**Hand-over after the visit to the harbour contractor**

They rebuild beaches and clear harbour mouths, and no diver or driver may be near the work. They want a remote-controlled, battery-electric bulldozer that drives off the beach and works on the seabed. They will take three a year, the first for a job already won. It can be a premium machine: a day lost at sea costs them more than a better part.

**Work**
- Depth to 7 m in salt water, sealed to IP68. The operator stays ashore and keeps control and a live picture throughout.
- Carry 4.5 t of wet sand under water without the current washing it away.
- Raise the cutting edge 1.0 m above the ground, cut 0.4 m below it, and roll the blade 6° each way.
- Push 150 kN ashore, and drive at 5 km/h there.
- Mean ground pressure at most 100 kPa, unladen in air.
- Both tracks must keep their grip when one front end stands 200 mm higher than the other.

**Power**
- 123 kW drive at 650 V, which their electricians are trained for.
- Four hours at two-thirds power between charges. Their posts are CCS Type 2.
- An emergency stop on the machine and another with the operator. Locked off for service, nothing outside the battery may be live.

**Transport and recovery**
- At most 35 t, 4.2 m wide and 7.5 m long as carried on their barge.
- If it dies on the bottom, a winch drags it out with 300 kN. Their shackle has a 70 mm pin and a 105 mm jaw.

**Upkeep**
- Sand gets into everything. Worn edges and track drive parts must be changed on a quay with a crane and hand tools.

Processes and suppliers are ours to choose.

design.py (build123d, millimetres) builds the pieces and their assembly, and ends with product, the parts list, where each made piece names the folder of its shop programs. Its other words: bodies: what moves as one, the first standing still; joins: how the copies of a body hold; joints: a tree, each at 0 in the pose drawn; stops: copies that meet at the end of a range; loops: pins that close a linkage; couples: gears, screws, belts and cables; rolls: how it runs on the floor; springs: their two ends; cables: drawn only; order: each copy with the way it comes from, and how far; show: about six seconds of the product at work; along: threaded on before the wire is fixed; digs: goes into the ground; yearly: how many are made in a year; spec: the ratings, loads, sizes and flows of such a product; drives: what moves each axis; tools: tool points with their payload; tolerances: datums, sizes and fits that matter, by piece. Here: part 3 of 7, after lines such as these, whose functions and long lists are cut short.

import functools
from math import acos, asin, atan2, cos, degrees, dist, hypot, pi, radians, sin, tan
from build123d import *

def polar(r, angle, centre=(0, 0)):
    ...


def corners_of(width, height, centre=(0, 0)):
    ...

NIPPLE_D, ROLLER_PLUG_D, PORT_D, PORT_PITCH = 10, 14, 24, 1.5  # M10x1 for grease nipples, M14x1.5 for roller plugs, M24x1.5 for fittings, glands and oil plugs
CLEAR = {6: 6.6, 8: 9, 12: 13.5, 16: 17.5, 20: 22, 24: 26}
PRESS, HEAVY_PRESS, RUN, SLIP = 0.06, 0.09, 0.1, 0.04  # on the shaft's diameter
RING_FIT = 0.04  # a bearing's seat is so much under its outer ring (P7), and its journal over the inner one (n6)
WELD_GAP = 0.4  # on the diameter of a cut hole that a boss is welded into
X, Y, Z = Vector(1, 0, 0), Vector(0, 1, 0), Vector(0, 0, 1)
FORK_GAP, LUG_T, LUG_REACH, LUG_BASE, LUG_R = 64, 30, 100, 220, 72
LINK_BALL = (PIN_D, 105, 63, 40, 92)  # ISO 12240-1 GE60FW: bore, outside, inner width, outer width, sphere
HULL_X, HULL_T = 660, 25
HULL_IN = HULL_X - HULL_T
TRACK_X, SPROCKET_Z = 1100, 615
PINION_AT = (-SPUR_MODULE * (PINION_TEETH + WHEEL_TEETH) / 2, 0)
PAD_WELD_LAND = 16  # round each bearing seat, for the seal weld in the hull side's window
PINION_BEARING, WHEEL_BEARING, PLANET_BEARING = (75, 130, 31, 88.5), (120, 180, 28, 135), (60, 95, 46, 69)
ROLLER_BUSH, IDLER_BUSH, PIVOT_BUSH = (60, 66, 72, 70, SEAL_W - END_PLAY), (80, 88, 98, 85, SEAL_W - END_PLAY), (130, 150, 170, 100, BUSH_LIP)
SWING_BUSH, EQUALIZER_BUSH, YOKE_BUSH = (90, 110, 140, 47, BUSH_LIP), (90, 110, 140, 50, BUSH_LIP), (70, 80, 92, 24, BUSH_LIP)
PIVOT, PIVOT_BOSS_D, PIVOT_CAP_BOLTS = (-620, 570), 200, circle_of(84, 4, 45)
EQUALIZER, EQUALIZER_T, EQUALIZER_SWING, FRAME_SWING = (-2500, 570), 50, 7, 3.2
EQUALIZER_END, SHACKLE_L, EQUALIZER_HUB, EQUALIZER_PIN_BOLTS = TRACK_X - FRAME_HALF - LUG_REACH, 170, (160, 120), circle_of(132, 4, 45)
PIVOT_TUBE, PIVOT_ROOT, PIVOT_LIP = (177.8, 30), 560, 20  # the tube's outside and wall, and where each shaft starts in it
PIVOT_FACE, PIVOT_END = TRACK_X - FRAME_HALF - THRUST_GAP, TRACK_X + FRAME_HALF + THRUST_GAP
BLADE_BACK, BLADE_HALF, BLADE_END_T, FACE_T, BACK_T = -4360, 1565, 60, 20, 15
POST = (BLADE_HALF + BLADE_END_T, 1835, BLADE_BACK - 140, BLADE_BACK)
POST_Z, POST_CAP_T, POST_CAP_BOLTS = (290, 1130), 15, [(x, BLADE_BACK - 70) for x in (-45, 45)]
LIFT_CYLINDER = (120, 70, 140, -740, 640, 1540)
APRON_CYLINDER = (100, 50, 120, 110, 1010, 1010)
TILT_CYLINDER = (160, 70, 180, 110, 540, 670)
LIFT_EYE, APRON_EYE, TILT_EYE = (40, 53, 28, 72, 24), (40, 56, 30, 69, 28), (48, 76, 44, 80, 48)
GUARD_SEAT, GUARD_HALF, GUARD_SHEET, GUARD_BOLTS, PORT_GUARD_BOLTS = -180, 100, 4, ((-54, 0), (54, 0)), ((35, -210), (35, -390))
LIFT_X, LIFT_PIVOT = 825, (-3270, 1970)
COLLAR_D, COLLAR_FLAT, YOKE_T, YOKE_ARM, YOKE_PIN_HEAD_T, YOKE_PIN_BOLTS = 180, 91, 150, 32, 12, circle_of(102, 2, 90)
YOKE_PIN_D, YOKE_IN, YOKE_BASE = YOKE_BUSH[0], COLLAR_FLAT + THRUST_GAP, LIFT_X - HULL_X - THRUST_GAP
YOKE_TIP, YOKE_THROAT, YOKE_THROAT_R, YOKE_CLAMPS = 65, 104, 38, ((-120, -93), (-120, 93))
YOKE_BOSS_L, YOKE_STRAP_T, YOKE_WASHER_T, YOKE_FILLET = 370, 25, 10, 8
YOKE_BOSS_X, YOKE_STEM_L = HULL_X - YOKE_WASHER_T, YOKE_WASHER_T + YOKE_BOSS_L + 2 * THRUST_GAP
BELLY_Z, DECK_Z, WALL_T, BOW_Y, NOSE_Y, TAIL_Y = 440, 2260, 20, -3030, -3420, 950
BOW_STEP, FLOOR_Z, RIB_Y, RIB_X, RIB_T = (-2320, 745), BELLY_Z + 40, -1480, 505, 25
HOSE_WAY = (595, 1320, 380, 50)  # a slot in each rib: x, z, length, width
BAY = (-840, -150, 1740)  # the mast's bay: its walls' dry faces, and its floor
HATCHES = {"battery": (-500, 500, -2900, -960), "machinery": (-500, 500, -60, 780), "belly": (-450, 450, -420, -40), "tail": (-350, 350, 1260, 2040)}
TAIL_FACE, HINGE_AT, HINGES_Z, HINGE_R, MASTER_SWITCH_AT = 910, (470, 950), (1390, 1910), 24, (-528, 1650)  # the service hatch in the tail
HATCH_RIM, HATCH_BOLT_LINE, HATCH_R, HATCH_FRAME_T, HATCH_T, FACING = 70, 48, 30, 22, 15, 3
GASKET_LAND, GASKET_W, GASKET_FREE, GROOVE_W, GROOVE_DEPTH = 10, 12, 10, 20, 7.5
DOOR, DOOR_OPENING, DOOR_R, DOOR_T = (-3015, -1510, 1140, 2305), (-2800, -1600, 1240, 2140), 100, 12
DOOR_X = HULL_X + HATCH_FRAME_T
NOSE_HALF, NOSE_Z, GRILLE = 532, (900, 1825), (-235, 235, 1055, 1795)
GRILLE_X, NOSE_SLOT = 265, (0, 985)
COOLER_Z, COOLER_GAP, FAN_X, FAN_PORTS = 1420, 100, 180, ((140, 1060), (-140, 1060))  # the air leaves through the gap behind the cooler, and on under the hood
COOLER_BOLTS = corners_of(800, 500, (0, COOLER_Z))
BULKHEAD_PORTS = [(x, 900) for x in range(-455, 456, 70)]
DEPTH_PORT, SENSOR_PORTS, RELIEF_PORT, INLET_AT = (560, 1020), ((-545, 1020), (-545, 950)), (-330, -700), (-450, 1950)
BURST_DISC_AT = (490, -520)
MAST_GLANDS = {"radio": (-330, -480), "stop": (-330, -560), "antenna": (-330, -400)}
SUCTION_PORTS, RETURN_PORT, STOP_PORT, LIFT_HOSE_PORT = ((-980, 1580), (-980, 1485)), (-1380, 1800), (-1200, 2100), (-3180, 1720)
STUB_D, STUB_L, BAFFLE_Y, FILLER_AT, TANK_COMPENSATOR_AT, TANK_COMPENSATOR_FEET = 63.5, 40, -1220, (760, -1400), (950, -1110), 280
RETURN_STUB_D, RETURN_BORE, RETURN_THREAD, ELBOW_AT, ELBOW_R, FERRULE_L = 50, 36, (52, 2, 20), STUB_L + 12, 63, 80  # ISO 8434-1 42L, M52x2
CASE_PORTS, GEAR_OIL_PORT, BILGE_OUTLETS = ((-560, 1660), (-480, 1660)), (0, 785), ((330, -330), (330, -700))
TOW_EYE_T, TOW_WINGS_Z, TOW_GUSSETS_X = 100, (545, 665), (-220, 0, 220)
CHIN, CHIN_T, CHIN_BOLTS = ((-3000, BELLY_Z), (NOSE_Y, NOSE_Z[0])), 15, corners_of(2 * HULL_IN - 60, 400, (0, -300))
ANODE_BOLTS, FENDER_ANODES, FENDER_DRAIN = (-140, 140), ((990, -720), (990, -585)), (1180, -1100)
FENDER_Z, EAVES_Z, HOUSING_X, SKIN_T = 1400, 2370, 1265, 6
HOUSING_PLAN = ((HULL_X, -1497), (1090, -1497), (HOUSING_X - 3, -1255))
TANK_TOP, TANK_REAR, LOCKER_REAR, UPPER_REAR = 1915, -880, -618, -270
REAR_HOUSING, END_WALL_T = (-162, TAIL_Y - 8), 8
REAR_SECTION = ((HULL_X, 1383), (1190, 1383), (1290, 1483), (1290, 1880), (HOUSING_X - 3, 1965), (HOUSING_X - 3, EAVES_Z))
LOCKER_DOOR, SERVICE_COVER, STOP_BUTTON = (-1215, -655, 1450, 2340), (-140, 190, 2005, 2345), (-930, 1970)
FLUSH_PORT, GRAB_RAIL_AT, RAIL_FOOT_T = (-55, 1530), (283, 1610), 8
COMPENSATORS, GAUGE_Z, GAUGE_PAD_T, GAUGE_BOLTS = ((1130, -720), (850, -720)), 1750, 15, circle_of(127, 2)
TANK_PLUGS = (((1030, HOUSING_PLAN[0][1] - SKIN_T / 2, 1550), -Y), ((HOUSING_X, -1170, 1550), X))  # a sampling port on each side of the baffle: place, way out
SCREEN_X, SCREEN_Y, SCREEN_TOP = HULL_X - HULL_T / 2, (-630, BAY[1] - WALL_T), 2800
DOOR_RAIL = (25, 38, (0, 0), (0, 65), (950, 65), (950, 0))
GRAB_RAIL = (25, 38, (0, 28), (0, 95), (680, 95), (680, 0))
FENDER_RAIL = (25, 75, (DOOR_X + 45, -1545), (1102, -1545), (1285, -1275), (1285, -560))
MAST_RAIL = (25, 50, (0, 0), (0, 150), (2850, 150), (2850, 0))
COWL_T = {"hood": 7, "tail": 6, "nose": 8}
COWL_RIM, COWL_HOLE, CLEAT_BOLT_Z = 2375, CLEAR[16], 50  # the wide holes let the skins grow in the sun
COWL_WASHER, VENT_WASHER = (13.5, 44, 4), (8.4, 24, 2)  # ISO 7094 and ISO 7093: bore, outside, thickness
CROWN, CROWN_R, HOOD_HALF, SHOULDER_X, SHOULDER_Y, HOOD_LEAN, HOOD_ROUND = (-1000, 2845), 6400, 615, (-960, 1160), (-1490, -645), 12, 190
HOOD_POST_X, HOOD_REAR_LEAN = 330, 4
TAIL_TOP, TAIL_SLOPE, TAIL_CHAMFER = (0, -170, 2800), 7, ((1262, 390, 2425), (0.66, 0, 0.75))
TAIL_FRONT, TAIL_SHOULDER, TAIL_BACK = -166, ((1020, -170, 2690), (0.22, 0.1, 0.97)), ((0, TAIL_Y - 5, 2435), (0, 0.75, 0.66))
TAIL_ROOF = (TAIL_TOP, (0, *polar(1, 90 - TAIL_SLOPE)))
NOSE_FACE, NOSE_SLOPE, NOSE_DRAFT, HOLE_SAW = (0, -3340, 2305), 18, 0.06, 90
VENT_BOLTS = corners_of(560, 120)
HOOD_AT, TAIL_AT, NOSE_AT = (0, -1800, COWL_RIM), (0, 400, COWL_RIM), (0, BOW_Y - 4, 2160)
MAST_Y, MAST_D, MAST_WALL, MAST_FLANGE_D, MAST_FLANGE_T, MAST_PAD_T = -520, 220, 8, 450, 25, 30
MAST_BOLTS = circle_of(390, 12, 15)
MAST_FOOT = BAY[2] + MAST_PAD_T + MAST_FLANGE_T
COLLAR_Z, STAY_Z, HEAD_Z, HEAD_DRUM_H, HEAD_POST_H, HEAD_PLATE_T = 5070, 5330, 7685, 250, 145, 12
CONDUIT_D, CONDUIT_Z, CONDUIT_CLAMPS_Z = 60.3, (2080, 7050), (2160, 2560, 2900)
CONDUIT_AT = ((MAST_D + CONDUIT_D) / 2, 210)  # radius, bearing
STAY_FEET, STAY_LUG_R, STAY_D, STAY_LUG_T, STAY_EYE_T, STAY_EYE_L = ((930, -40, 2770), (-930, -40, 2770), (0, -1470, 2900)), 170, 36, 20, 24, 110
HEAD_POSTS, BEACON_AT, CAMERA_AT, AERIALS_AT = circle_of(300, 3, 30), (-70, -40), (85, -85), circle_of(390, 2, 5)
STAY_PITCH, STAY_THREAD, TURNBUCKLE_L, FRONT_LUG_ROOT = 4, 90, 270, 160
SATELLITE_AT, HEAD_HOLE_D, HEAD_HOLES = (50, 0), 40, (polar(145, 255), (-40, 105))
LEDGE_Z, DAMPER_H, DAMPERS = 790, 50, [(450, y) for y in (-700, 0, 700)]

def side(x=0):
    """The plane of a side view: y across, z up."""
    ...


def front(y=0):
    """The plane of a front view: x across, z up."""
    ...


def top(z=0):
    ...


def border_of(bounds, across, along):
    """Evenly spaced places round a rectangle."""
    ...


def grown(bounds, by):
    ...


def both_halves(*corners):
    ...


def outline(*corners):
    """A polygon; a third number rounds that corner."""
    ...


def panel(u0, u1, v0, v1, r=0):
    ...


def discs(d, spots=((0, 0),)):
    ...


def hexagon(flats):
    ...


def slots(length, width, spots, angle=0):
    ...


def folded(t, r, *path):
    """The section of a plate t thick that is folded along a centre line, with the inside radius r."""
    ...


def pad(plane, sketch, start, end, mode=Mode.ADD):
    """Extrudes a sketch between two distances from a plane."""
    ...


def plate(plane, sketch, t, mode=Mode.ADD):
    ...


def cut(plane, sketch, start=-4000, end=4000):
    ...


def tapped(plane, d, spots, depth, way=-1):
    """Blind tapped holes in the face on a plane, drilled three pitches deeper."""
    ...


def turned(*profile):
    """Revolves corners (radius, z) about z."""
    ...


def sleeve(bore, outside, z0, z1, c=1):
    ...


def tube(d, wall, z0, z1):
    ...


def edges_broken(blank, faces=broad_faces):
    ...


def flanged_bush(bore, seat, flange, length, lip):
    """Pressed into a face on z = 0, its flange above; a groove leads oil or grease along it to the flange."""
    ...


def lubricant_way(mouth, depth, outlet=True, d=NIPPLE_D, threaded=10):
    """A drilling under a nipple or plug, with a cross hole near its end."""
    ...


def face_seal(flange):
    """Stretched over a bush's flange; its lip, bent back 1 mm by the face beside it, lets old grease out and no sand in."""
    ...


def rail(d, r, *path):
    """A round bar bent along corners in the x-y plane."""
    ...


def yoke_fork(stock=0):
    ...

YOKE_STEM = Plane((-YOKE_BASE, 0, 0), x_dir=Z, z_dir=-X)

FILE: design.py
def make_lift_yoke():
    """Fork and stem in one piece. The cylinder's axis is z; the stem leaves toward -x, and its bushes are greased through it."""
    r, end = (PIVOT_BUSH[0] - RUN) / 2, YOKE_STEM_L
    with BuildPart() as stem:
        turned((0, -1), (r + YOKE_FILLET + 1, -1), (r + YOKE_FILLET + 1, 0), (r, 0, YOKE_FILLET), (r, end - 4), (r - 1.5, end), (0, end))
    with BuildPart() as yoke:
        plate(top(), yoke_fork(), YOKE_T)
        add(YOKE_STEM * stem.part)
        cut(front(), discs(YOKE_PIN_D))
        cut(front(), discs(12, YOKE_PIN_BOLTS))
        cut(top(), discs(CLEAR[12], YOKE_CLAMPS))  # they hold it on the mill
        tapped(YOKE_STEM.offset(end), 16, PIVOT_CAP_BOLTS, 30)
        lubricant_way(YOKE_STEM.offset(end), PIVOT_BUSH[3] + 20)
    return yoke.part


def make_yoke_washer():
    """Covers the stem's fillet, and gives the bush and its seal a face."""
    a, b = (PIVOT_BUSH[0] + RUN) / 2, PIVOT_BUSH[2] / 2 + 10
    with BuildPart() as washer:
        turned((a + YOKE_FILLET, 0), (b, 0), (b, YOKE_WASHER_T), (a, YOKE_WASHER_T), (a, YOKE_FILLET))
    return washer.part


def make_yoke_bush():
    return flanged_bush(*YOKE_BUSH)


def make_yoke_seal():
    return face_seal(YOKE_BUSH[2])


def make_yoke_cap():
    with BuildPart() as cap:
        pad(top(), discs(PIVOT_BUSH[2] + 20), 0, 15)
        cut(top(), discs(CLEAR[16], PIVOT_CAP_BOLTS))
        cut(top(), discs(30))  # shelters the grease nipple
    return cap.part


def yoke_pin_blank():
    a, tip, seat = (YOKE_PIN_D - RUN) / 2, COLLAR_FLAT - YOKE_BUSH[3], YOKE_IN + YOKE_ARM
    with BuildPart() as blank:
        turned((0, tip), (a - 1, tip), (a, tip + 1.5), (a, seat), (66, seat), (66, seat + YOKE_PIN_HEAD_T), (0, seat + YOKE_PIN_HEAD_T))
    return blank.part


def make_yoke_pin():
    """Bolted into the yoke; its hardened tip runs in a bush in the cylinder's collar, which is greased through it."""
    with BuildPart() as pin:
        add(yoke_pin_blank())
        cut(top(), discs(CLEAR[12], YOKE_PIN_BOLTS))
        lubricant_way(top(YOKE_IN + YOKE_ARM + YOKE_PIN_HEAD_T), 100, outlet=False)
    return pin.part


def cylinder_eye(eye, way):
    """An eye on the origin for a spherical bearing, its neck toward way x z."""
    hub_w, hub_r, rim_w, rim_r, neck_t = eye
    revolve(outline(*both_halves((hub_w / 2, 0), (hub_w / 2, hub_r), (rim_w / 2, rim_r))), Axis.X)
    plate(side(), panel(-40, 40, *sorted((0, way * 130))), neck_t)
    cut(side(), discs(LINK_BALL[1] - RING_FIT))


def cylinder_ports(sizes):
    """The mouths of the two ports, on the barrel's +y side."""
    return [(0, sizes[2] / 2 + 25, z) for z in (sizes[3] + 60, sizes[4] - 90)]


def cylinder_barrel(sizes):
    bore, rod, outside, start, end, _ = sizes
    r = outside / 2
    turned((0, start), (r - 10, start), (r, start + 10), (r, end - 50), (r + 5, end - 50), (r + 5, end - 5), (r, end), (rod / 2 + 0.05, end), (rod / 2 + 0.05, end - 70), (bore / 2, end - 70), (bore / 2, start + 25), (0, start + 25))
    pad(front(), discs(40, [(0, z) for _, _, z in cylinder_ports(sizes)]), -r - 25, 6 - r)


def cylinder_rod(sizes, eye):
    bore, rod, *_, length = sizes
    with BuildPart() as ram:
        turned((0, -length), (bore / 2 - 0.05, -length), (bore / 2 - 0.05, 70 - length), (rod / 2, 70 - length), (rod / 2, -128), (0, -128))
        cylinder_eye(eye, -1)
    return ram.part


def make_lift_barrel():
    with BuildPart() as barrel:
        cylinder_barrel(LIFT_CYLINDER)
        sleeve(LIFT_CYLINDER[2] - 8, COLLAR_D, -60, 60, 3)
        for way in (1, -1):
            pad(front(), discs(112), way * 62, way * COLLAR_FLAT)
            cut(front(), discs(YOKE_BUSH[1]), way * (COLLAR_FLAT - YOKE_BUSH[3] - 1), way * COLLAR_D)
    return barrel.part

def make_lift_rod():
    return cylinder_rod(LIFT_CYLINDER, LIFT_EYE)


def make_apron_barrel():
    with BuildPart() as barrel:
        cylinder_barrel(APRON_CYLINDER)
        cylinder_eye(APRON_EYE, 1)
    return barrel.part


def make_apron_rod():
    return cylinder_rod(APRON_CYLINDER, APRON_EYE)


def make_tilt_barrel():
    with BuildPart() as barrel:
        cylinder_barrel(TILT_CYLINDER)
        cylinder_eye(TILT_EYE, 1)
    return barrel.part


def make_tilt_rod():
    with BuildPart() as ram:
        add(cylinder_rod(TILT_CYLINDER, TILT_EYE))
        pad(top(), panel(-70, 70, -40, 40, 15), GUARD_SEAT, GUARD_SEAT + 12)
        cut(top(), discs(CLEAR[12], GUARD_BOLTS), GUARD_SEAT, GUARD_SEAT + 12)
    return ram.part


def make_rod_guard_end():
    r = TILT_CYLINDER[1] / 2 + 1
    with BuildPart() as end:
        pad(top(GUARD_SEAT), outline(*both_halves((GUARD_HALF, -GUARD_HALF, 30), (GUARD_HALF, 60), (r, 60), (r, -r, r - 2))), -12, 0)
        cut(top(), discs(12, GUARD_BOLTS))
    return end.part


def make_rod_guard():
    half = GUARD_HALF + GUARD_SHEET / 2
    with BuildPart() as guard:
        pad(top(GUARD_SEAT), folded(GUARD_SHEET, 30, (half, 60), (half, -half), (-half, -half), (-half, 60)), -270, 0)
        cut(side(), discs(8, PORT_GUARD_BOLTS), -2 * half, 0)
    return guard.part


def make_port_guard():
    """Bolted to the rod guard's outer leg, it shields the tilt cylinder's ports and hoses."""
    with BuildPart() as guard:
        pad(side(-GUARD_HALF - GUARD_SHEET), outline((5, GUARD_SEAT, 10), (70, GUARD_SEAT, 10), (115, -250, 30), (115, -705, 10), (45, -705, 10), (45, -470, 30), (5, -425, 10)), -GUARD_SHEET, 0)
        cut(side(), discs(CLEAR[8], PORT_GUARD_BOLTS))
        cut(side(), discs(15, [(65, -630), (90, -680)]))  # for hose ties
    return guard.part


def make_brace_cover():
    """Shields the tilt cylinder's upper eye; its tongue is bolted to the post's cap."""
    z = POST_Z[1] + POST_CAP_T + 2.5
    with BuildPart() as cover:
        pad(front(), folded(5, 10, (-97, z - 70), (-97, z), (127, z), (127, z - 70)), -BLADE_BACK - 250, -BLADE_BACK - 15)
        cut(top(), panel(-70, 100, BLADE_BACK + 170, BLADE_BACK + 400, 30))  # the apron cylinder dips in here at full tilt
        plate(top(z), panel(-75, 75, POST[2] + 40, BLADE_BACK + 15), 5)
        cut(top(), discs(CLEAR[12], POST_CAP_BOLTS))
    return cover.part


# ---------------------------------------------------------------- hull, housings and cowls


CHIN_PLANE = Plane((0, *CHIN[1]), x_dir=X, z_dir=X.cross(Vector(0, *CHIN[1]) - Vector(0, *CHIN[0])))
CORNER_PLANE = Plane((Vector(HOUSING_PLAN[1]) + Vector(HOUSING_PLAN[2])) / 2, x_dir=Z, z_dir=(Vector(HOUSING_PLAN[2]) - Vector(HOUSING_PLAN[1])).cross(Z)).offset(SKIN_T / 2)


def handed(plane, s):
    """A plane of the left side, or with s = -1 its mate on the right."""
    flip = lambda v: Vector(s * v.X, v.Y, v.Z)
    return Plane(flip(plane.origin), x_dir=flip(plane.x_dir), z_dir=flip(plane.z_dir))


def hull_side(ports):
    with BuildPart() as wall:
        plate(side(), outline(*CHIN, (NOSE_Y, 1900), (-3250, 2320, 42), (BOW_Y, 2340), (BOW_Y, DECK_Z), (BAY[0] + WALL_T, DECK_Z), (BAY[0] + WALL_T, BAY[2], 60),
                              (BAY[1] - WALL_T, BAY[2], 60), (BAY[1] - WALL_T, DECK_Z), (TAIL_Y, DECK_Z), (TAIL_Y, 1370), (1000, 1300, 40), (1000, 1125, 40), (865, 995, 40),
                              (770, 995, 30), (770, BELLY_Z, 40), (300, BELLY_Z, 60), (130, 350, 150), (-170, 350, 150), (-400, BELLY_Z, 60)), HULL_T)
        swing = radians(EQUALIZER_SWING)
        cut(side(), panel(EQUALIZER[0] - FORK_GAP / 2, EQUALIZER[0] + FORK_GAP / 2, 0, EQUALIZER[1] + HULL_X * tan(swing) + 65 / cos(swing)))  # the equalizer's stop
        cut(side(), discs(PIVOT_TUBE[0] + WELD_GAP, [PIVOT]))
        for y, bearing in ((PINION_AT[0], PINION_BEARING), (0, WHEEL_BEARING)):
            cut(side(), discs(bearing[1] + 2 * PAD_WELD_LAND, [(y, SPROCKET_Z)]))
        cut(side(), panel(*DOOR_OPENING, 100))
        cut(side(), discs(PIVOT_BOSS_D + WELD_GAP, [LIFT_PIVOT]))
        cut(side(), discs(90, [LIFT_HOSE_PORT]))
        for d, spot in [(PORT_D, GEAR_OIL_PORT), *ports]:
            cut(side(), discs(d, [spot]))
    return wall.part


def left_hull_blank():
    return hull_side([*((STUB_D + WELD_GAP, spot) for spot in SUCTION_PORTS), (RETURN_STUB_D + WELD_GAP, RETURN_PORT), *((PORT_D, spot) for spot in CASE_PORTS)])


def right_hull_blank():
    return hull_side([(PORT_D, STOP_PORT)])


def make_left_hull_side():
    return edges_broken(left_hull_blank())


def make_right_hull_side():
    return edges_broken(right_hull_blank())


def make_tank_stub():
    with BuildPart() as stub:
        tube(STUB_D, 4, -STUB_L, HULL_T + 10)
    return stub.part


def make_return_stub():
    d, _, threaded = RETURN_THREAD
    with BuildPart() as stub:
        tube(RETURN_STUB_D, (RETURN_STUB_D - RETURN_BORE) / 2, 0, HULL_T + 10)
        pad(top(), discs(60), threaded - STUB_L, 0)
        pad(top(), discs(d), -STUB_L, threaded - STUB_L)
        cut(top(), discs(RETURN_BORE))
    return stub.part


def make_return_hose_end():
    """The swivel nut, the elbow, and the ferrule that is swaged on the return hose."""
    (d, _, threaded), nut, ferrule = RETURN_THREAD, top(-STUB_L), Plane((ELBOW_R, 0, -ELBOW_AT - ELBOW_R), z_dir=X)
    with BuildPart() as end:
        pad(nut, hexagon(60), STUB_L - ELBOW_AT, threaded - 3)
        cut(nut, discs(d), 0, threaded)
        cut(nut, discs(RETURN_BORE))
        revolve(top(-ELBOW_AT) * (discs(42) - discs(RETURN_BORE)), Axis((ELBOW_R, 0, -ELBOW_AT), -Y), 90)
        pad(ferrule, discs(58) - discs(RETURN_BORE), 0, FERRULE_L)
        cut(ferrule, discs(50.5), FERRULE_L - 30, FERRULE_L)
    return end.part


def hull_wall(*path):
    plate(side(), folded(WALL_T, 3 * WALL_T, *path), 2 * HULL_IN)


def belly_blank():
    with BuildPart() as belly:
        pad(top(BELLY_Z), panel(-HULL_IN, HULL_IN, BOW_STEP[0] - WALL_T / 2, 765), 0, FLOOR_Z - BELLY_Z)
        cut(top(), panel(*HATCHES["belly"], HATCH_R))  # the travel motors go in here
    return belly.part


def make_belly_plate():
    return edges_broken(belly_blank())


def make_hull_rib():
    x, z, *slot = HOSE_WAY
    with BuildPart() as rib:
        plate(front(), panel(RIB_X, HULL_IN, LEDGE_Z, DECK_Z - WALL_T), RIB_T)
        cut(front(), slots(*slot, [(x, z)], 90))
    return rib.part


def make_bow_plate():
    y = BOW_Y + WALL_T / 2
    with BuildPart() as bow:
        hull_wall((BOW_STEP[0], FLOOR_Z), BOW_STEP, (y, BOW_STEP[1]), (y, DECK_Z - WALL_T))
        cut(front(y), discs(PORT_D, [*BULKHEAD_PORTS, *FAN_PORTS, DEPTH_PORT, *SENSOR_PORTS]), -WALL_T, WALL_T)
    return bow.part


def make_tail_plate():
    y = TAIL_FACE - WALL_T / 2
    with BuildPart() as tail:
        hull_wall((745, FLOOR_Z), (745, 1000), (y, 1155), (y, DECK_Z - WALL_T))
        cut(front(y), panel(*HATCHES["tail"], HATCH_R), -WALL_T, WALL_T)
        cut(front(y), discs(80, [MASTER_SWITCH_AT]), -WALL_T, WALL_T)
    return tail.part


def make_bay_plate():
    y0, y1, z = BAY[0] + WALL_T / 2, BAY[1] - WALL_T / 2, BAY[2] - WALL_T / 2
    with BuildPart() as bay:
        hull_wall((y0, DECK_Z - WALL_T), (y0, z), (y1, z), (y1, DECK_Z - WALL_T))
        cut(top(z), discs(PORT_D, [*MAST_GLANDS.values(), RELIEF_PORT, *BILGE_OUTLETS]), -WALL_T, WALL_T)
        cut(front(y1), discs(80, [INLET_AT]), -WALL_T, WALL_T)
        cut(top(z), discs(80, [BURST_DISC_AT]), -WALL_T, WALL_T)
    return bay.part


def make_inlet_pad():
    """Seats the charge inlet, the master switch or the burst disc; the hull closes its tapped holes."""
    with BuildPart() as seat:
        pad(top(), panel(-90, 90, -90, 90, 20), 0, WALL_T)
        cut(top(), discs(80))
        cut(top(), discs(12, corners_of(130, 130)))
    return seat.part


def deck(y0, y1, hatch):
    with BuildPart() as roof:
        pad(top(DECK_Z), panel(-HULL_IN, HULL_IN, y0, y1), -WALL_T, 0)
        cut(top(), panel(*HATCHES[hatch], HATCH_R))
    return roof.part


def make_fore_deck():
    return deck(BOW_Y, BAY[0] + WALL_T, "battery")


def make_aft_deck():
    return deck(BAY[1] - WALL_T, TAIL_Y - 30, "machinery")


def hatch_bolts(hatch):
    return border_of(grown(HATCHES[hatch], HATCH_BOLT_LINE), 5, round((HATCHES[hatch][3] - HATCHES[hatch][2]) / 200))


def band(opening, r, inner, outer):
    """A strip round an opening with corners r, between two distances from its edge."""
    return panel(*grown(opening, outer), r + outer) - panel(*grown(opening, inner), r + inner)


def sealing_frame(opening, r, d, bolts):
    with BuildPart() as frame:
        pad(top(), panel(*grown(opening, HATCH_RIM), 25), 0, HATCH_FRAME_T)
        cut(top(), panel(*opening, r))
        cut(top(HATCH_FRAME_T), band(opening, r, GASKET_LAND, GASKET_LAND + GROOVE_W), -GROOVE_DEPTH, 0)
        cut(top(), discs(d, bolts))
    return frame.part


def flat_gasket(opening, r):
    """Glued into its groove against the inner wall, toward which the sea presses it."""
    with BuildPart() as gasket:
        pad(top(HATCH_FRAME_T - GROOVE_DEPTH), band(opening, r, GASKET_LAND, GASKET_LAND + GASKET_W), 0, GASKET_FREE)
    return gasket.part


def make_battery_hatch_frame():
    return sealing_frame(HATCHES["battery"], HATCH_R, 16, hatch_bolts("battery"))


def make_battery_hatch_gasket():
    return flat_gasket(HATCHES["battery"], HATCH_R)


def make_machinery_hatch_frame():
    return sealing_frame(HATCHES["machinery"], HATCH_R, 16, hatch_bolts("machinery"))


def make_machinery_hatch_gasket():
    return flat_gasket(HATCHES["machinery"], HATCH_R)


def make_belly_hatch_frame():
    return sealing_frame(HATCHES["belly"], HATCH_R, 16, hatch_bolts("belly"))


def make_belly_hatch_gasket():
    return flat_gasket(HATCHES["belly"], HATCH_R)


def make_tail_hatch_frame():
    return sealing_frame(HATCHES["tail"], HATCH_R, 16, hatch_bolts("tail"))


def make_tail_hatch_gasket():
    return flat_gasket(HATCHES["tail"], HATCH_R)


def hatch_lid(hatch):
    with BuildPart() as lid:
        pad(top(), panel(*grown(HATCHES[hatch], HATCH_RIM), 25), 0, HATCH_T)
        pad(top(), panel(*grown(HATCHES[hatch], -FACING), HATCH_R), -FACING, 0)
        cut(top(), discs(CLEAR[16], hatch_bolts(hatch)))
    return lid.part


def make_battery_hatch():
    return hatch_lid("battery")


def make_machinery_hatch():
    return hatch_lid("machinery")


def make_belly_hatch():
    return hatch_lid("belly")


def make_tail_hatch():
    """Swings aside for service: filter, standby battery, chiller and valves lie behind it under the shelf, the fuses on top."""
    return edges_broken(hatch_lid("tail"))


def make_hinge_lug():
    x, y = HINGE_AT
    with BuildPart() as lug:
        pad(top(), outline((x - HINGE_R, TAIL_FACE), (x + 70, TAIL_FACE), (x + HINGE_R, y + HINGE_R, 20), (x - HINGE_R, y + HINGE_R, 20)), -WALL_T, 0)
        cut(top(), discs(12, [HINGE_AT]))
    return lug.part


def make_hinge_arm():
    """Its slot lets the bolts draw the lid down on its gasket."""
    (x, y), lid = HINGE_AT, TAIL_FACE + HATCH_FRAME_T + HATCH_T
    with BuildPart() as arm:
        pad(top(), outline((x - 200, lid), (x - 38, lid), (x - 20, y - HINGE_R - 2), (x + HINGE_R, y - HINGE_R - 2, 20), (x + HINGE_R, y + HINGE_R + 4, 20), (x - 120, y + HINGE_R + 4), (x - 200, lid + 10)), 0, CHIN_T)
        cut(top(), slots(23, 17, [HINGE_AT], 90))
    return arm.part


def make_hinge_screw():
    with BuildPart() as screw:
        turned((0, -18), (6, -18), (6, 0), (8, 0), (8, 16), (12, 16), (12, 27), (0, 27))
        cut(top(), hexagon(8), 21, 27)
    return screw.part


def make_hatch_rib():
    with BuildPart() as rib:
        plate(front(), outline(*both_halves((480, 0), (480, 25), (250, 110, 100))), HATCH_T)
        cut(front(), discs(40, [(0, 60)]))  # lifting eye
    return rib.part


DOOR_SCREWS = border_of(grown(DOOR_OPENING, HATCH_BOLT_LINE), 5, 3)


def make_door_frame():
    return sealing_frame(DOOR_OPENING, DOOR_R, 12, DOOR_SCREWS)


def make_door_gasket():
    return flat_gasket(DOOR_OPENING, DOOR_R)


def side_door(s):
    y0, y1, z0, z1 = DOOR
    x = DOOR_X + DOOR_T / 2
    with BuildPart() as door:
        pad(front(), folded(DOOR_T, 36, (s * x, z0), (s * x, z1), (s * (x - 62), z1 + 62)), -y1, -y0)
        pad(side(), outline((y1, z0), (y0 + 150, z0, 80), (y0, z0 + 290, 200), (y0, 2000, 200), (y0 + 130, z1 - 50, 60), (y0 + 130, z1 + 100), (y1, z1 + 100)), -800, 800, Mode.INTERSECT)
        with Locations(*[Plane((s * (DOOR_X + DOOR_T), y, z), z_dir=s * X) for y, z in DOOR_SCREWS]):
            CounterSinkHole(CLEAR[12] / 2, 13.45, DOOR_T + 1, 90)
    return door.part


def make_left_door():
    return side_door(1)


def make_right_door():
    return side_door(-1)


def make_door_rib():
    with BuildPart() as rib:
        plate(side(), panel(DOOR[0] + 20, DOOR[1] - 10, 1705, 1735), 15)
    return rib.part


def make_door_rail():
    return rail(*DOOR_RAIL)


def make_door_tab():
    """A lifting tab; its foot lies on the door's upper fold."""
    with BuildPart() as tab:
        plate(front(), folded(SKIN_T, 10, polar(50, -45), (0, 0), (0, 62)), 280)
        pad(side(), outline(*both_halves((140, -50), (140, 15), (115, 62, 15))), -50, 50, Mode.INTERSECT)
        cut(side(), slots(120, 18, [(0, 39)]))
    return tab.part


def make_pivot_tube():
    """Crosses the hull in one piece and is seal-welded to both sides, so that the pivots lie outside the dry space. Both ends are bored in line after welding."""
    (d, wall), end, seat = PIVOT_TUBE, PIVOT_FACE - PIVOT_LIP, PIVOT_BUSH[0] / 2
    bore = d / 2 - wall
    with BuildPart() as cross:
        turned(*((r, z) for z, r in both_halves((PIVOT_ROOT - (seat - bore) * tan(radians(31)), bore), (PIVOT_ROOT, seat), (end, seat), (end, d / 2))))
    return cross.part


def make_pivot_boss():
    """Caps the pivot tube's end, and is the face for the frame's bush and seal."""
    a, bore, r, lip = (PIVOT_TUBE[0] + WELD_GAP) / 2, PIVOT_BUSH[0] / 2 + 2, PIVOT_BOSS_D / 2 + 15, PIVOT_FACE - PIVOT_LIP
    with BuildPart() as boss:
        turned((a + 12, HULL_X), (r, HULL_X), (r, PIVOT_FACE - 3), (r - 3, PIVOT_FACE), (bore + 1, PIVOT_FACE), (bore, PIVOT_FACE - 1), (bore, lip), (a, lip), (a, HULL_X + 12))
    return boss.part


def make_pivot_seal():
    return face_seal(PIVOT_BUSH[2])


def make_equalizer_saddle():
    with BuildPart() as saddle:
        plate(front(), panel(-HULL_IN, HULL_IN, BELLY_Z, BOW_STEP[1] - WALL_T / 2), LUG_T)
        cut(front(), discs(EQUALIZER_BUSH[0], [(0, EQUALIZER[1])]))
        cut(front(), discs(12, [(x, EQUALIZER[1] + z) for x, z in EQUALIZER_PIN_BOLTS]))
    return saddle.part


def make_chin_guard():
    with BuildPart() as guard:
        pad(CHIN_PLANE, panel(2 - HULL_IN, HULL_IN - 2, 15 - dist(*CHIN), -15), -CHIN_T, 0)
        cut(CHIN_PLANE, discs(CLEAR[16], CHIN_BOLTS))
        cut(CHIN_PLANE, discs(12, [(x + off, -300) for x in (-300, 300) for off in ANODE_BOLTS]))
    return guard.part


def make_chin_cleat():
    with BuildPart() as cleat:
        pad(top(-CHIN_T), panel(-30, 30, -540, -60), -HULL_T, 0)
        cut(top(), discs(16, sorted({(0, v) for _, v in CHIN_BOLTS})))
    return cleat.part


def make_nose_plate():
    with BuildPart() as nose:
        pad(front(NOSE_Y), panel(-NOSE_HALF, NOSE_HALF, *NOSE_Z), -12, 0)
        for s in (1, -1):
            window = Plane((s * GRILLE_X, NOSE_Y, 0), x_dir=X, z_dir=-Y)
            cut(window, panel(*grown(GRILLE, -40), 20))
            cut(window, discs(8, border_of(grown(GRILLE, -18), 1, 2)))
        cut(front(), slots(360, 70, [NOSE_SLOT]))
    return nose.part


def make_grille():
    with BuildPart() as grille:
        pad(top(), panel(*GRILLE, 25), 0, 4)
        cut(top(), slots(380, 12, [(0, z) for z in range(GRILLE[2] + 58, GRILLE[3] - 50, 24)]))
        cut(top(), discs(CLEAR[8], border_of(grown(GRILLE, -18), 1, 2)))
    return grille.part


def make_nose_post():
    with BuildPart() as strip:
        plate(side(), folded(12, 36, (NOSE_Y + 6, NOSE_Z[0]), (NOSE_Y + 6, 1899), (-3246, 2314), (BOW_Y - 4, 2333)), HULL_IN - NOSE_HALF)
    return strip.part


def make_yoke_boss():
    with BuildPart() as boss:
        sleeve(PIVOT_BUSH[1], PIVOT_BOSS_D, -YOKE_BOSS_L, 0)
    return boss.part


def make_yoke_strap():
    """Two of these join the yoke bosses into one beam."""
    with BuildPart() as strap:
        plate(top(), panel(-450, 450, -80, 80, 20), YOKE_STRAP_T)
    return strap.part


def make_cooler_rail():
    with BuildPart() as bar:
        pad(front(BOW_Y), panel(-20, 20, COOLER_Z - 290, COOLER_Z + 290), 0, COOLER_GAP)
        tapped(front(BOW_Y - COOLER_GAP), 12, sorted({(0, z) for _, z in COOLER_BOLTS}), 20)
    return bar.part


def make_tow_eye():
    """Takes the 70 mm pin and 105 mm jaw of a 55 t shackle."""
    with BuildPart() as eye:
        plate(side(), outline((755, 500), (990, 520, 200), (1195, 470, 70), (1200, 640, 70), (990, 625, 200), (755, 740)), TOW_EYE_T)
        cut(side(), discs(75, [(1115, 560)]))
    return eye.part


def make_tow_wing():
    """Spreads a sideways pull over the tail plate, to the outer gussets."""
    with BuildPart() as wing:
        plate(top(), outline((TOW_EYE_T / 2, 755), (250, 755), (250, 780, 15), (TOW_EYE_T / 2 + 20, 870, 15), (TOW_EYE_T / 2, 870)), 25)
    return wing.part


def make_tow_gusset():
    """Leads the tow eye's pull from the tail plate into the belly."""
    with BuildPart() as gusset:
        plate(side(), outline((735, FLOOR_Z), (735, 800), (690, 800), (400, FLOOR_Z + 40), (400, FLOOR_Z)), 25)
    return gusset.part


def fender(rear, *holes):
    with BuildPart() as shelf:
        plate(top(), outline((HULL_X, -1502), (DOOR_X + 35, -1502), (DOOR_X + 35, -1560), (1110, -1560, 60), (1300, -1280, 60), (1300, rear, 20), (HULL_X, rear)), WALL_T)
        for d, spots in ((12, [(x + off, y) for x, y in FENDER_ANODES for off in ANODE_BOLTS]), *holes):
            cut(top(), discs(d, spots))
    return shelf.part


def make_left_fender():
    return fender(-430, (12, [spot for centre in COMPENSATORS for spot in corners_of(180, 180, centre)]), (PORT_D, [FENDER_DRAIN]))


def make_right_fender():
    return fender(REAR_HOUSING[0] - END_WALL_T, (60, [FENDER_DRAIN]))


def make_fender_bracket():
    with BuildPart() as bracket:
        plate(front(), outline((0, 0), (560, 0), (560, -20), (110, -70, 60), (40, -230), (0, -230)), WALL_T)
    return bracket.part


def housing_wall(s, rear, z0, z1):
    pad(top(), folded(SKIN_T, 20, *((s * x, y) for x, y in (*HOUSING_PLAN, (HOUSING_PLAN[2][0], rear), (HULL_X, rear)))), z0, z1)


def housing_plan(rear, proud):
    (x0, y0), (x1, _), (x2, y2) = HOUSING_PLAN
    return outline((x0, y0 - 3), (DOOR_X + 35, y0 - 3), (DOOR_X + 60, y0 - proud), (x1 + proud / 2, y0 - proud, 26), (x2 + proud, y2 - proud / 3, 26), (x2 + proud, rear + proud, 26), (x0, rear + proud))


def make_tank_wall():
    with BuildPart() as wall:
        housing_wall(1, TANK_REAR, FENDER_Z, TANK_TOP)
        cut(CORNER_PLANE, discs(7, [(GAUGE_Z + z, 0) for z, _ in GAUGE_BOLTS]), -20, 20)  # to the level gauge
        for place, way in TANK_PLUGS:
            cut(Plane(place, z_dir=way), discs(30), -2 * SKIN_T, 0)
    return wall.part


def make_gauge_pad():
    with BuildPart() as seat:
        pad(top(), slots(180, 50, [(0, 0)]), 0, GAUGE_PAD_T)
        cut(top(), discs(12, GAUGE_BOLTS))
    return seat.part


def make_plug_boss():
    with BuildPart() as boss:
        pad(top(), discs(70) - discs(PORT_D), 0, WALL_T)
    return boss.part


def make_tank_lid():
    with BuildPart() as lid:
        pad(top(TANK_TOP), housing_plan(TANK_REAR, 22), 0, 12)
        cut(top(), discs(PORT_D, [FILLER_AT]))
        cut(top(), discs(60, [TANK_COMPENSATOR_AT]))
    return lid.part


def make_tank_baffle():
    """Returning oil goes round its outer end to reach the suction stubs."""
    with BuildPart() as baffle:
        plate(front(BAFFLE_Y), panel(HULL_X, 1100, FENDER_Z, TANK_TOP - 15), SKIN_T)
    return baffle.part


def make_compensator_pad():
    """The tank's lid closes its tapped holes."""
    half = TANK_COMPENSATOR_FEET / 2 + 25
    with BuildPart() as seat:
        pad(top(), panel(-half, half, -half, half, 20), 0, WALL_T)
        cut(top(), discs(60))
        cut(top(), discs(12, corners_of(TANK_COMPENSATOR_FEET, TANK_COMPENSATOR_FEET)))
    return seat.part


def make_upper_housing():
    with BuildPart() as wall:
        housing_wall(1, UPPER_REAR, TANK_TOP + 12, EAVES_Z - SKIN_T)
    return wall.part


def make_upper_housing_lid():
    with BuildPart() as lid:
        pad(top(EAVES_Z), housing_plan(UPPER_REAR, 6), -SKIN_T, 0)
        cut(top(), discs(110, [FILLER_AT]))
        cut(Plane((*TANK_COMPENSATOR_AT, 0)), panel(-175, 175, -175, 175, 30))
    return lid.part


def make_bay_cover():
    with BuildPart() as cover:
        pad(front(), folded(SKIN_T, 20, (HOUSING_X - 5, EAVES_Z), (HOUSING_X - 5, 2425), (1060, 2600), (HULL_X + 10, 2600), (HULL_X + 10, EAVES_Z)), -UPPER_REAR + 20, -SHOULDER_Y[1] - 10)
        cut(Plane((1160, -462, 2512), x_dir=Y, z_dir=(175, 0, 200)), panel(-110, 110, -60, 60, 30), -20, 20)
    return cover.part


def make_bay_screen():
    """Closes the left side of the mast's bay, between the hood and the tail."""
    fore, aft = SCREEN_Y
    with BuildPart() as screen:
        plate(side(), outline((fore, BAY[2]), (aft, BAY[2], 60), (aft, SCREEN_TOP - 35, 30), (fore, SCREEN_TOP, 30)), END_WALL_T)
    return screen.part


def make_locker_wall():
    with BuildPart() as wall:
        housing_wall(-1, LOCKER_REAR, FENDER_Z, EAVES_Z - SKIN_T)
        cut(side(-HOUSING_X), panel(*grown(LOCKER_DOOR, -45), 30), -20, 20)
        cut(side(-HOUSING_X), discs(6, border_of(grown(LOCKER_DOOR, -20), 1, 2)), -20, 20)
        cut(handed(CORNER_PLANE, -1), slots(620, 110, [(1900, 0)]), -20, 20)
        cut(handed(CORNER_PLANE, -1), discs(6, [(1900 + z, 0) for z in (-340, 340)]), -20, 20)
    return wall.part


def make_locker_lid():
    with BuildPart() as lid:
        plate(top(), housing_plan(LOCKER_REAR, 6), SKIN_T)
        cut(top(), discs(60, [(950, -1050)]))  # air vent
    return lid.part


def make_locker_door():
    with BuildPart() as door:
        plate(side(), panel(*LOCKER_DOOR, 20), 4)
        cut(side(), discs(CLEAR[6], border_of(grown(LOCKER_DOOR, -20), 1, 2)))
        cut(side(), discs(22.5, [STOP_BUTTON]))
    return door.part


def make_corner_cover():
    with BuildPart() as cover:
        pad(top(), slots(740, 170, [(0, 0)]), 0, 4)
        cut(top(), discs(CLEAR[6], [(z, 0) for z in (-340, 340)]))
    return cover.part


def make_bay_step():
    with BuildPart() as step:
        pad(front(), folded(SKIN_T, 20, (15 - HOUSING_X, FENDER_Z), (15 - HOUSING_X, BAY[2] - 10), (-HULL_X, BAY[2] - 10)), END_WALL_T - REAR_HOUSING[0], -LOCKER_REAR - SKIN_T / 2)
        cut(top(BAY[2]), slots(280, 20, [(-x, -393) for x in range(760, 1200, 100)], 90), -30, 0)
    return step.part


def make_step_tread():
    with BuildPart() as tread:
        plate(side(-HOUSING_X - 8), panel(LOCKER_REAR + 30, REAR_HOUSING[0] - 20, -12, 0), 40)
    return tread.part


SERVICE_BOLTS = border_of(grown(SERVICE_COVER, -20), 4, 2)


def rear_housing(s):
    pad(front(), folded(SKIN_T, 20, *((s * x, z) for x, z in REAR_SECTION)), -REAR_HOUSING[1], -REAR_HOUSING[0])
    cut(top(REAR_SECTION[0][1]), slots(300, 40, [(s * 920, y) for y in (0, 390, 780)]), -20, 20)  # it floods and drains
    cut(side(s * REAR_SECTION[2][0]), discs(PORT_D, [FLUSH_PORT]), -20, 20)  # for hosing out sand


def make_left_rear_housing():
    with BuildPart() as housing:
        rear_housing(1)
    return housing.part


def make_right_rear_housing():
    with BuildPart() as housing:
        rear_housing(-1)
        cut(side(-HOUSING_X), panel(*grown(SERVICE_COVER, -45), 30), -20, 20)
        cut(side(-HOUSING_X), discs(6, SERVICE_BOLTS), -20, 20)
    return housing.part


def make_housing_end():
    with BuildPart() as end:
        plate(front(), outline((HULL_X, 1380), (1192, 1380, 26), (1293, 1481, 26), (1293, 1881, 26), (HOUSING_X, 1966, 20), (HOUSING_X, EAVES_Z), (HULL_X, EAVES_Z)), END_WALL_T)
    return end.part


def make_belt_strip():
    with BuildPart() as strip:
        plate(side(), panel(*REAR_HOUSING, 1975, 1990), 30)
    return strip.part


def make_service_cover():
    with BuildPart() as cover:
        plate(side(), panel(*SERVICE_COVER, 20), 4)
        cut(side(), discs(CLEAR[6], SERVICE_BOLTS))
    return cover.part


def make_grab_rail():
    return rail(*GRAB_RAIL)


def make_rail_foot():
    with BuildPart() as foot:
        pad(top(), panel(-35, 35, -50, 50, 15), 0, RAIL_FOOT_T)
        cut(top(), discs(GRAB_RAIL[0] + WELD_GAP))
    return foot.part


def make_fender_rail():
    return rail(*FENDER_RAIL)


def make_stay_bracket():
    """Lies across the rear housing's open top: one at the front for the stay, and two more for the tail cowl's posts."""
    half = (HOUSING_X - SKIN_T - HULL_X) / 2
    with BuildPart() as bracket:
        pad(top(EAVES_Z), panel(-half, half, REAR_HOUSING[0], STAY_FEET[0][1] + 80), -WALL_T, 0)
    return bracket.part


@functools.cache
def hood_form(inset):
    """The solid under the hood's skin: a T in plan, with leaning sides and an arched roof."""
    low = 2000
    spread = (COWL_RIM - low) * tan(radians(HOOD_LEAN)) - inset / cos(radians(HOOD_LEAN))
    half, y, right, left = HOOD_HALF + spread, SHOULDER_Y[0] - spread, SHOULDER_X[0] - spread, SHOULDER_X[1] + spread
    slant = SHOULDER_Y[0] - 90 - spread * tan(radians(30))
    plan = outline((half, BOW_Y - 270), (half, y, 230 - spread), (left, y, 300 + spread), (left, -300), (right, -300),
                   (right, slant - (right + half) * tan(radians(30)), 300 + spread), (-half, slant, 230 - spread), (-half, BOW_Y - 270))
    with BuildPart() as form:
        extrude(top(low) * plan, 900, taper=HOOD_LEAN)
        pad(side(), discs(2 * (CROWN_R - inset), [(CROWN[0], CROWN[1] - CROWN_R)]), -1500, 1500, Mode.INTERSECT)
        roof = max(form.faces().filter_by(GeomType.CYLINDER), key=lambda face: face.area)
        fillet([edge for edge in roof.edges() if abs(edge.center().X) > 200], HOOD_ROUND - inset)
        split(bisect_by=Plane((0, SHOULDER_Y[1], COWL_RIM), z_dir=(0, *polar(1, 180 + HOOD_REAR_LEAN))).offset(inset))
        fillet([edge for edge in form.faces().sort_by(Axis.Y)[-1].edges() if edge.center().Z > low + 1], 30 - inset)
    return form.part


def faceted(facets, r, inset):
    """A block between planes (point, outward normal) and their mirror images, with every edge rounded."""
    with BuildPart() as form:
        Box(9000, 9000, 9000)
        for point, normal in facets:
            for s in (1, -1) if normal[0] else (1,):
                split(bisect_by=handed(Plane(point, z_dir=normal), s).offset(-r), keep=Keep.BOTTOM)
        offset(amount=r - inset, kind=Kind.ARC)
    return form.part


@functools.cache
def tail_form(inset):
    return faceted([((0, 0, COWL_RIM - 120), (0, 0, -1)), ((HOUSING_X, 0, COWL_RIM), (1, 0, 0.07)), TAIL_CHAMFER, TAIL_SHOULDER, TAIL_ROOF,
                    ((0, TAIL_FRONT, COWL_RIM), (0, *polar(1, 180 - HOOD_LEAN))), ((0, TAIL_Y, COWL_RIM), (0, 1, 0.07)), TAIL_BACK], 50, inset)


@functools.cache
def nose_form(inset):
    return faceted([((0, BOW_Y + 120, 0), (0, 1, 0)), ((NOSE_HALF - 2, BOW_Y, 0), (1, -NOSE_DRAFT, 0)), ((0, BOW_Y, 2514), (0, -0.29, 0.96)), ((NOSE_HALF, BOW_Y, 2430), (0.6, -0.25, 0.76)),
                    ((0, -3250, 2445), (0, -0.82, 0.57)), (NOSE_FACE, (0, *polar(1, 180 - NOSE_SLOPE))), ((0, -3465, 1915), (0, -0.83, -0.56)), ((0, BOW_Y, 1810), (0, -NOSE_DRAFT, -1)),
                    ((300, -3460, 1930), (0.3, -0.93, -0.2))], 50, inset)


def cowl(form, t, origin, rims, holes):
    """The skin of a form about its own origin, trimmed at its rims; each hole is (plane, sketch, depth)."""
    shift = Pos(-Vector(origin))
    with BuildPart() as skin:
        add(shift * form(0))
        add(shift * form(t), mode=Mode.SUBTRACT)
        for rim in rims:
            cut(Plane(shift * rim.location), panel(-4000, 4000, -4000, 4000), -1000, 0)
        for seat, sketch, depth in holes:
            cut(Plane(shift * seat.location), sketch, -depth, 20)
    return skin.part


def bolt_holes(name):
    return [(seat, discs(COWL_HOLE), 20) for seat in cowl_seats(name)]

def make_hood():
    return cowl(hood_form, COWL_T["hood"], HOOD_AT, [top(COWL_RIM), Plane((0, BOW_Y, 0), z_dir=Y)], bolt_holes("hood") + [(Plane(STAY_FEET[2]), discs(HOLE_SAW), 150)])


def make_tail_cowl():
    holes = bolt_holes("tail") + [(Plane(foot), discs(HOLE_SAW), 150) for foot in STAY_FEET[:2]]
    holes += [(seat, sketch, 20) for seat in VENT_SEATS for sketch in (discs(CLEAR[8], VENT_BOLTS), discs(HOLE_SAW, [(u, 0) for u in range(-195, 196, 130)]))]
    return cowl(tail_form, COWL_T["tail"], TAIL_AT, [top(COWL_RIM)], holes)


def make_nose_cowl():
    """Its flanks are notched with a hole saw, behind the nose posts, to pass over the yoke bosses."""
    return cowl(nose_form, COWL_T["nose"], NOSE_AT, [front(NOSE_AT[1])], bolt_holes("nose") + [(seat, discs(HOLE_SAW), 150) for seat in NOSE_NOTCHES])


def on_crown(angle):
    return [Plane((s * HOOD_POST_X, *polar(CROWN_R, 90 + angle, (CROWN[0], CROWN[1] - CROWN_R))), x_dir=X, z_dir=(0, *polar(1, 90 + angle))) for s in (1, -1)]


def on_facet(facet, x, *ys):
    """Seats on a facet of the tail cowl, and their mirror images."""
    (x0, y0, z0), (a, b, c) = facet
    return [Plane((s * x, y, z0 - (a * (x - x0) + b * (y - y0)) / c), x_dir=(b, -s * a, 0), z_dir=(s * a, b, c)) for s in (1, -1) for y in ys]


def on_nose(down, *xs):
    return [Plane((x, *polar(down, 270 - NOSE_SLOPE, NOSE_FACE[1:])), x_dir=X, z_dir=(0, *polar(1, 180 - NOSE_SLOPE))) for x in xs]


# The cowls are bolted to steel about every half metre, so that a 3 m/s wave puts about 1 kN on a washer and 25 MPa in the skin
HATCH_TOP = DECK_Z + HATCH_FRAME_T + HATCH_T
# Posts: the cowl, the face that they stand on, and the seats on its outside
COWL_POSTS = {"Long hood post": ("hood", top(HATCH_TOP), on_crown(0)), "Second hood post": ("hood", top(HATCH_TOP), on_crown(5)),
              "Third hood post": ("hood", top(HATCH_TOP), on_crown(10)), "Short hood post": ("hood", top(HATCH_TOP), on_crown(15)),
              "Tail cowl post": ("tail", top(HATCH_TOP), on_facet(TAIL_ROOF, 300, 100)), "Short tail post": ("tail", top(HATCH_TOP), on_facet(TAIL_ROOF, 300, 520)),
              "Tail rim post": ("tail", top(HATCH_TOP), on_facet(TAIL_BACK, 430, 900)), "Tail shoulder post": ("tail", top(EAVES_Z), on_facet(TAIL_SHOULDER, 780, 390)),
              "Tail corner post": ("tail", top(EAVES_Z), on_facet(TAIL_CHAMFER, 1160, -55, 765)),
              "Nose cowl post": ("nose", front(BOW_Y), on_nose(60, 330, -330)), "Lower nose cowl post": ("nose", front(BOW_Y), on_nose(310, 0))}
# Cleats behind the rims: the skin's lean, the height that they stand on, and for each the cowl, its place on the rim and its bearing
COWL_CLEATS = {"Hatch cleat": (HOOD_LEAN, HATCH_TOP, [*(("hood", s * HOOD_HALF, y, -90 * s) for s in (1, -1) for y in (-2640, -2030)), *(("tail", x, TAIL_FRONT, 180) for x in (220, -220))]),
               "Eaves cleat": (HOOD_LEAN, EAVES_Z, [("hood", SHOULDER_X[1], -860, -90), ("hood", SHOULDER_X[0], -860, 90), *(("tail", x, TAIL_FRONT, 180) for x in (760, -760))]),
               "Rear hood cleat": (HOOD_REAR_LEAN, EAVES_Z, [("hood", x, SHOULDER_Y[1], 0) for x in (700, -700)])}
NOSE_NOTCH = [*(polar(75, a) for a in (135, 180, 225)), *((u, v - NOSE_DRAFT * u) for u in range(0, 221, 55) for v in (-75, 75)), *((u, -NOSE_DRAFT * u) for u in range(-27, 250, 55))]
NOSE_NOTCHES = [Plane(Vector(s * NOSE_HALF, *LIFT_PIVOT) + (0, u, v), z_dir=s * X) for s in (1, -1) for u, v in NOSE_NOTCH]
VENT_SEATS = [handed(Plane(Vector(TAIL_CHAMFER[0]) + Vector(TAIL_CHAMFER[1]).cross(Y) * 155, x_dir=Y, z_dir=TAIL_CHAMFER[1]), s) for s in (1, -1)]


def cleat_places(name, cowl_name):
    lean, _, spots = COWL_CLEATS[name]
    return [Pos(x, y, COWL_RIM) * Rot(0, 0, bearing) * Pos(0, -COWL_T[on] / cos(radians(lean)), 0) for on, x, y, bearing in spots if on == cowl_name]


def cleat_seat(name):
    lean = COWL_CLEATS[name][0]
    return Plane((0, -CLEAT_BOLT_Z * tan(radians(lean)), CLEAT_BOLT_Z), x_dir=X, z_dir=(0, *polar(1, lean)))


def cowl_seats(cowl_name):
    posts = [seat for on, _, seats in COWL_POSTS.values() if on == cowl_name for seat in seats]
    return posts + [Plane(place * cleat_seat(name).location).offset(COWL_T[cowl_name]) for name in COWL_CLEATS for place in cleat_places(name, cowl_name)]


def cowl_cleat(name):
    """The origin is on the inner edge of the cowl's rim, and +y points out through the skin."""
    lean, ground, _ = COWL_CLEATS[name]
    skin = lambda z: -z * tan(radians(lean))
    with BuildPart() as cleat:
        plate(side(), outline((skin(20), 20), (skin(80), 80), (-64, 80, 20), (-138, ground - COWL_RIM), (-44, ground - COWL_RIM)), 25)
        tapped(cleat_seat(name), 12, [(0, 0)], 25)
    return cleat.part


def make_hatch_cleat():
    return cowl_cleat("Hatch cleat")


def make_eaves_cleat():
    return cowl_cleat("Eaves cleat")


def make_rear_hood_cleat():
    return cowl_cleat("Rear hood cleat")


def cowl_post(name):
    """A round post from a cowl's seat on z = 0 down to the plate that it is welded on."""
    on, ground, (seat, *_) = COWL_POSTS[name]
    foot = Plane(seat.to_local_coords(ground.origin), z_dir=seat.to_local_coords(seat.origin + ground.z_dir))
    with BuildPart() as post:
        pad(top(), discs(40), -700, -COWL_T[on])
        split(bisect_by=foot)
        tapped(top(-COWL_T[on]), 12, [(0, 0)], 25)
    return post.part


def make_long_hood_post():
    return cowl_post("Long hood post")


def make_second_hood_post():
    return cowl_post("Second hood post")


def make_third_hood_post():
    return cowl_post("Third hood post")


def make_short_hood_post():
    return cowl_post("Short hood post")


def make_tail_cowl_post():
    return cowl_post("Tail cowl post")


def make_short_tail_post():
    return cowl_post("Short tail post")


def make_tail_rim_post():
    return cowl_post("Tail rim post")


def make_tail_shoulder_post():
    return cowl_post("Tail shoulder post")


def make_tail_corner_post():
    return cowl_post("Tail corner post")


def make_nose_cowl_post():
    return cowl_post("Nose cowl post")


def make_lower_nose_cowl_post():
    return cowl_post("Lower nose cowl post")


def make_vent_panel():
    with BuildPart() as vent:
        pad(top(), panel(-310, 310, -85, 85, 35), 0, 3)
        cut(top(), slots(510, 10, [(0, v) for v in range(-54, 55, 18)]))
        cut(top(), discs(CLEAR[8], VENT_BOLTS))
    return vent.part


def plain_washer(bore, outside, t):
    with BuildPart() as washer:
        tube(outside, (outside - bore) / 2, 0, t)
    return washer.part


def make_cowl_washer():
    return plain_washer(*COWL_WASHER)


def make_vent_washer():
    return plain_washer(*VENT_WASHER)


def make_vent_nut():
    with BuildPart() as nut:
        pad(top(), hexagon(13), 0, 6.8)
        cut(top(), discs(8))
    return nut.part


def make_anode():
    with BuildPart() as anode:
        pad(top(), slots(330, 40, [(0, 0)]), 0, 10)
        extrude(top() * panel(-110, 110, -45, 45, 20), 35, taper=10)
        cut(top(), discs(CLEAR[12], [(x, 0) for x in ANODE_BOLTS]))
    return anode.part


# ---------------------------------------------------------------- mast


def stay_line(foot):
    """The lug's bearing round the mast, and the stay's upper and lower pins."""
    bearing = degrees(atan2(foot[1] - MAST_Y, foot[0]))
    return bearing, Vector(*polar(STAY_LUG_R, bearing, (0, MAST_Y)), STAY_Z), Vector(foot)


def round_plate(d, t, *holes):
    with BuildPart() as disc:
        pad(top(), discs(d), 0, t)
        for size, spots in holes:
            cut(top(), discs(size, spots))
    return disc.part


def make_mast_pad():
    return round_plate(MAST_FLANGE_D, MAST_PAD_T, (20, MAST_BOLTS))


def make_mast_flange():
    return round_plate(MAST_FLANGE_D, MAST_FLANGE_T, (CLEAR[20], MAST_BOLTS), (100, [(0, 0)]))


def make_mast_tube():
    with BuildPart() as mast:
        tube(MAST_D, MAST_WALL, MAST_FOOT, HEAD_Z)
        cut(front(), discs(18, [(0, MAST_FOOT + 25)]), -MAST_D, 0)  # it floods and drains
    return mast.part


def make_mast_collar():
    with BuildPart() as collar:
        pad(top(), discs(280), 0, 20)
        cut(top(), discs(MAST_D + WELD_GAP))
        cut(top(), slots(200, CONDUIT_D + 4, [polar(*CONDUIT_AT)], CONDUIT_AT[1]))
    return collar.part


def make_mast_conduit():
    with BuildPart() as conduit:
        tube(CONDUIT_D, 3, *CONDUIT_Z)
    return conduit.part


def make_conduit_clamp():
    """A saddle over the conduit; x points away from the mast."""
    r = (CONDUIT_D + WELD_GAP) / 2
    with BuildPart() as clamp:
        plate(top(), outline((60, -80), (CONDUIT_AT[0] + r + 16, -r - 8, 40), (CONDUIT_AT[0] + r + 16, r + 8, 40), (60, 80)), 25)
        cut(top(), slots(2 * (CONDUIT_AT[0] + r), 2 * r, [(0, 0)]))
        cut(top(), discs(MAST_D))
    return clamp.part


def make_mast_rail():
    return rail(*MAST_RAIL)


def stay_lug(reach, root):
    with BuildPart() as lug:
        plate(top(), outline((-reach, -root / 2), (35, -35, 30), (35, 35, 30), (-reach, root / 2)), STAY_LUG_T)
        cut(top(), discs(20))
    return lug.part


def make_mast_lug():
    return stay_lug(STAY_LUG_R - MAST_D / 2, 100)


def make_rear_stay_lug():
    return stay_lug(STAY_FEET[0][2] - EAVES_Z, 110)


def make_front_stay_lug():
    return stay_lug(STAY_FEET[2][2] - HATCH_TOP, FRONT_LUG_ROOT)


def stay_length(foot):
    _, upper, lower = stay_line(foot)
    return round((upper - lower).length) - STAY_EYE_L - TURNBUCKLE_L


def make_rear_stay():
    with BuildPart() as stay:
        plate(top(), discs(STAY_D), stay_length(STAY_FEET[0]))
    return stay.part


def make_front_stay():
    with BuildPart() as stay:
        plate(top(), discs(STAY_D), stay_length(STAY_FEET[2]))
    return stay.part


def stay_end(reach):
    """An eye with a threaded sleeve, which the stay enters as far as reach."""
    with BuildPart() as eye:
        plate(side(), outline(*both_halves((32, -30, 28), (20, 75))), STAY_EYE_T)
        pad(top(), hexagon(50), 70, reach + 60)
        cut(top(), discs(STAY_D), reach - 20, reach + 60)
        cut(side(), discs(CLEAR[20]))
    return eye.part


def make_stay_eye():
    return stay_end(STAY_EYE_L)


def make_stay_turnbuckle():
    """Its sleeve turns on the left-hand thread of its own eye, and so tensions the stay in place."""
    return stay_end(TURNBUCKLE_L)


def make_stay_nut():
    with BuildPart() as nut:
        pad(top(), hexagon(55), 0, 18)
        cut(top(), discs(STAY_D))
    return nut.part


def make_head_disc():
    return round_plate(470, HEAD_PLATE_T, (100, [(0, 0)]), (HEAD_HOLE_D, HEAD_HOLES[:1]), (12, [polar(205, CONDUIT_AT[1] + a) for a in (-15, 15)]))


def make_head_drum():
    with BuildPart() as drum:
        tube(356, 5, 0, HEAD_DRUM_H)
    return drum.part


def make_head_lid():
    return round_plate(366, HEAD_PLATE_T, (12, [BEACON_AT, CAMERA_AT]), (HEAD_HOLE_D, HEAD_HOLES[1:]))


def make_head_post():
    with BuildPart() as post:
        pad(top(), discs(25), 0, HEAD_POST_H)
        tapped(top(HEAD_POST_H), 12, [(0, 0)], 20)
    return post.part


def make_antenna_plate():
    return round_plate(430, HEAD_PLATE_T, (CLEAR[12], HEAD_POSTS), (12, [SATELLITE_AT, *AERIALS_AT]))


def make_beacon():
    with BuildPart() as beacon:
        turned((0, -12), (6, -12), (6, 0), (75, 0), (75, 25), (68, 28), (62, 135, 30), (0, 135))
    return beacon.part


def make_camera():
    with BuildPart() as camera:
        turned((0, -12), (6, -12), (6, 0), (42, 0), (42, 80, 38), (0, 80))
    return camera.part
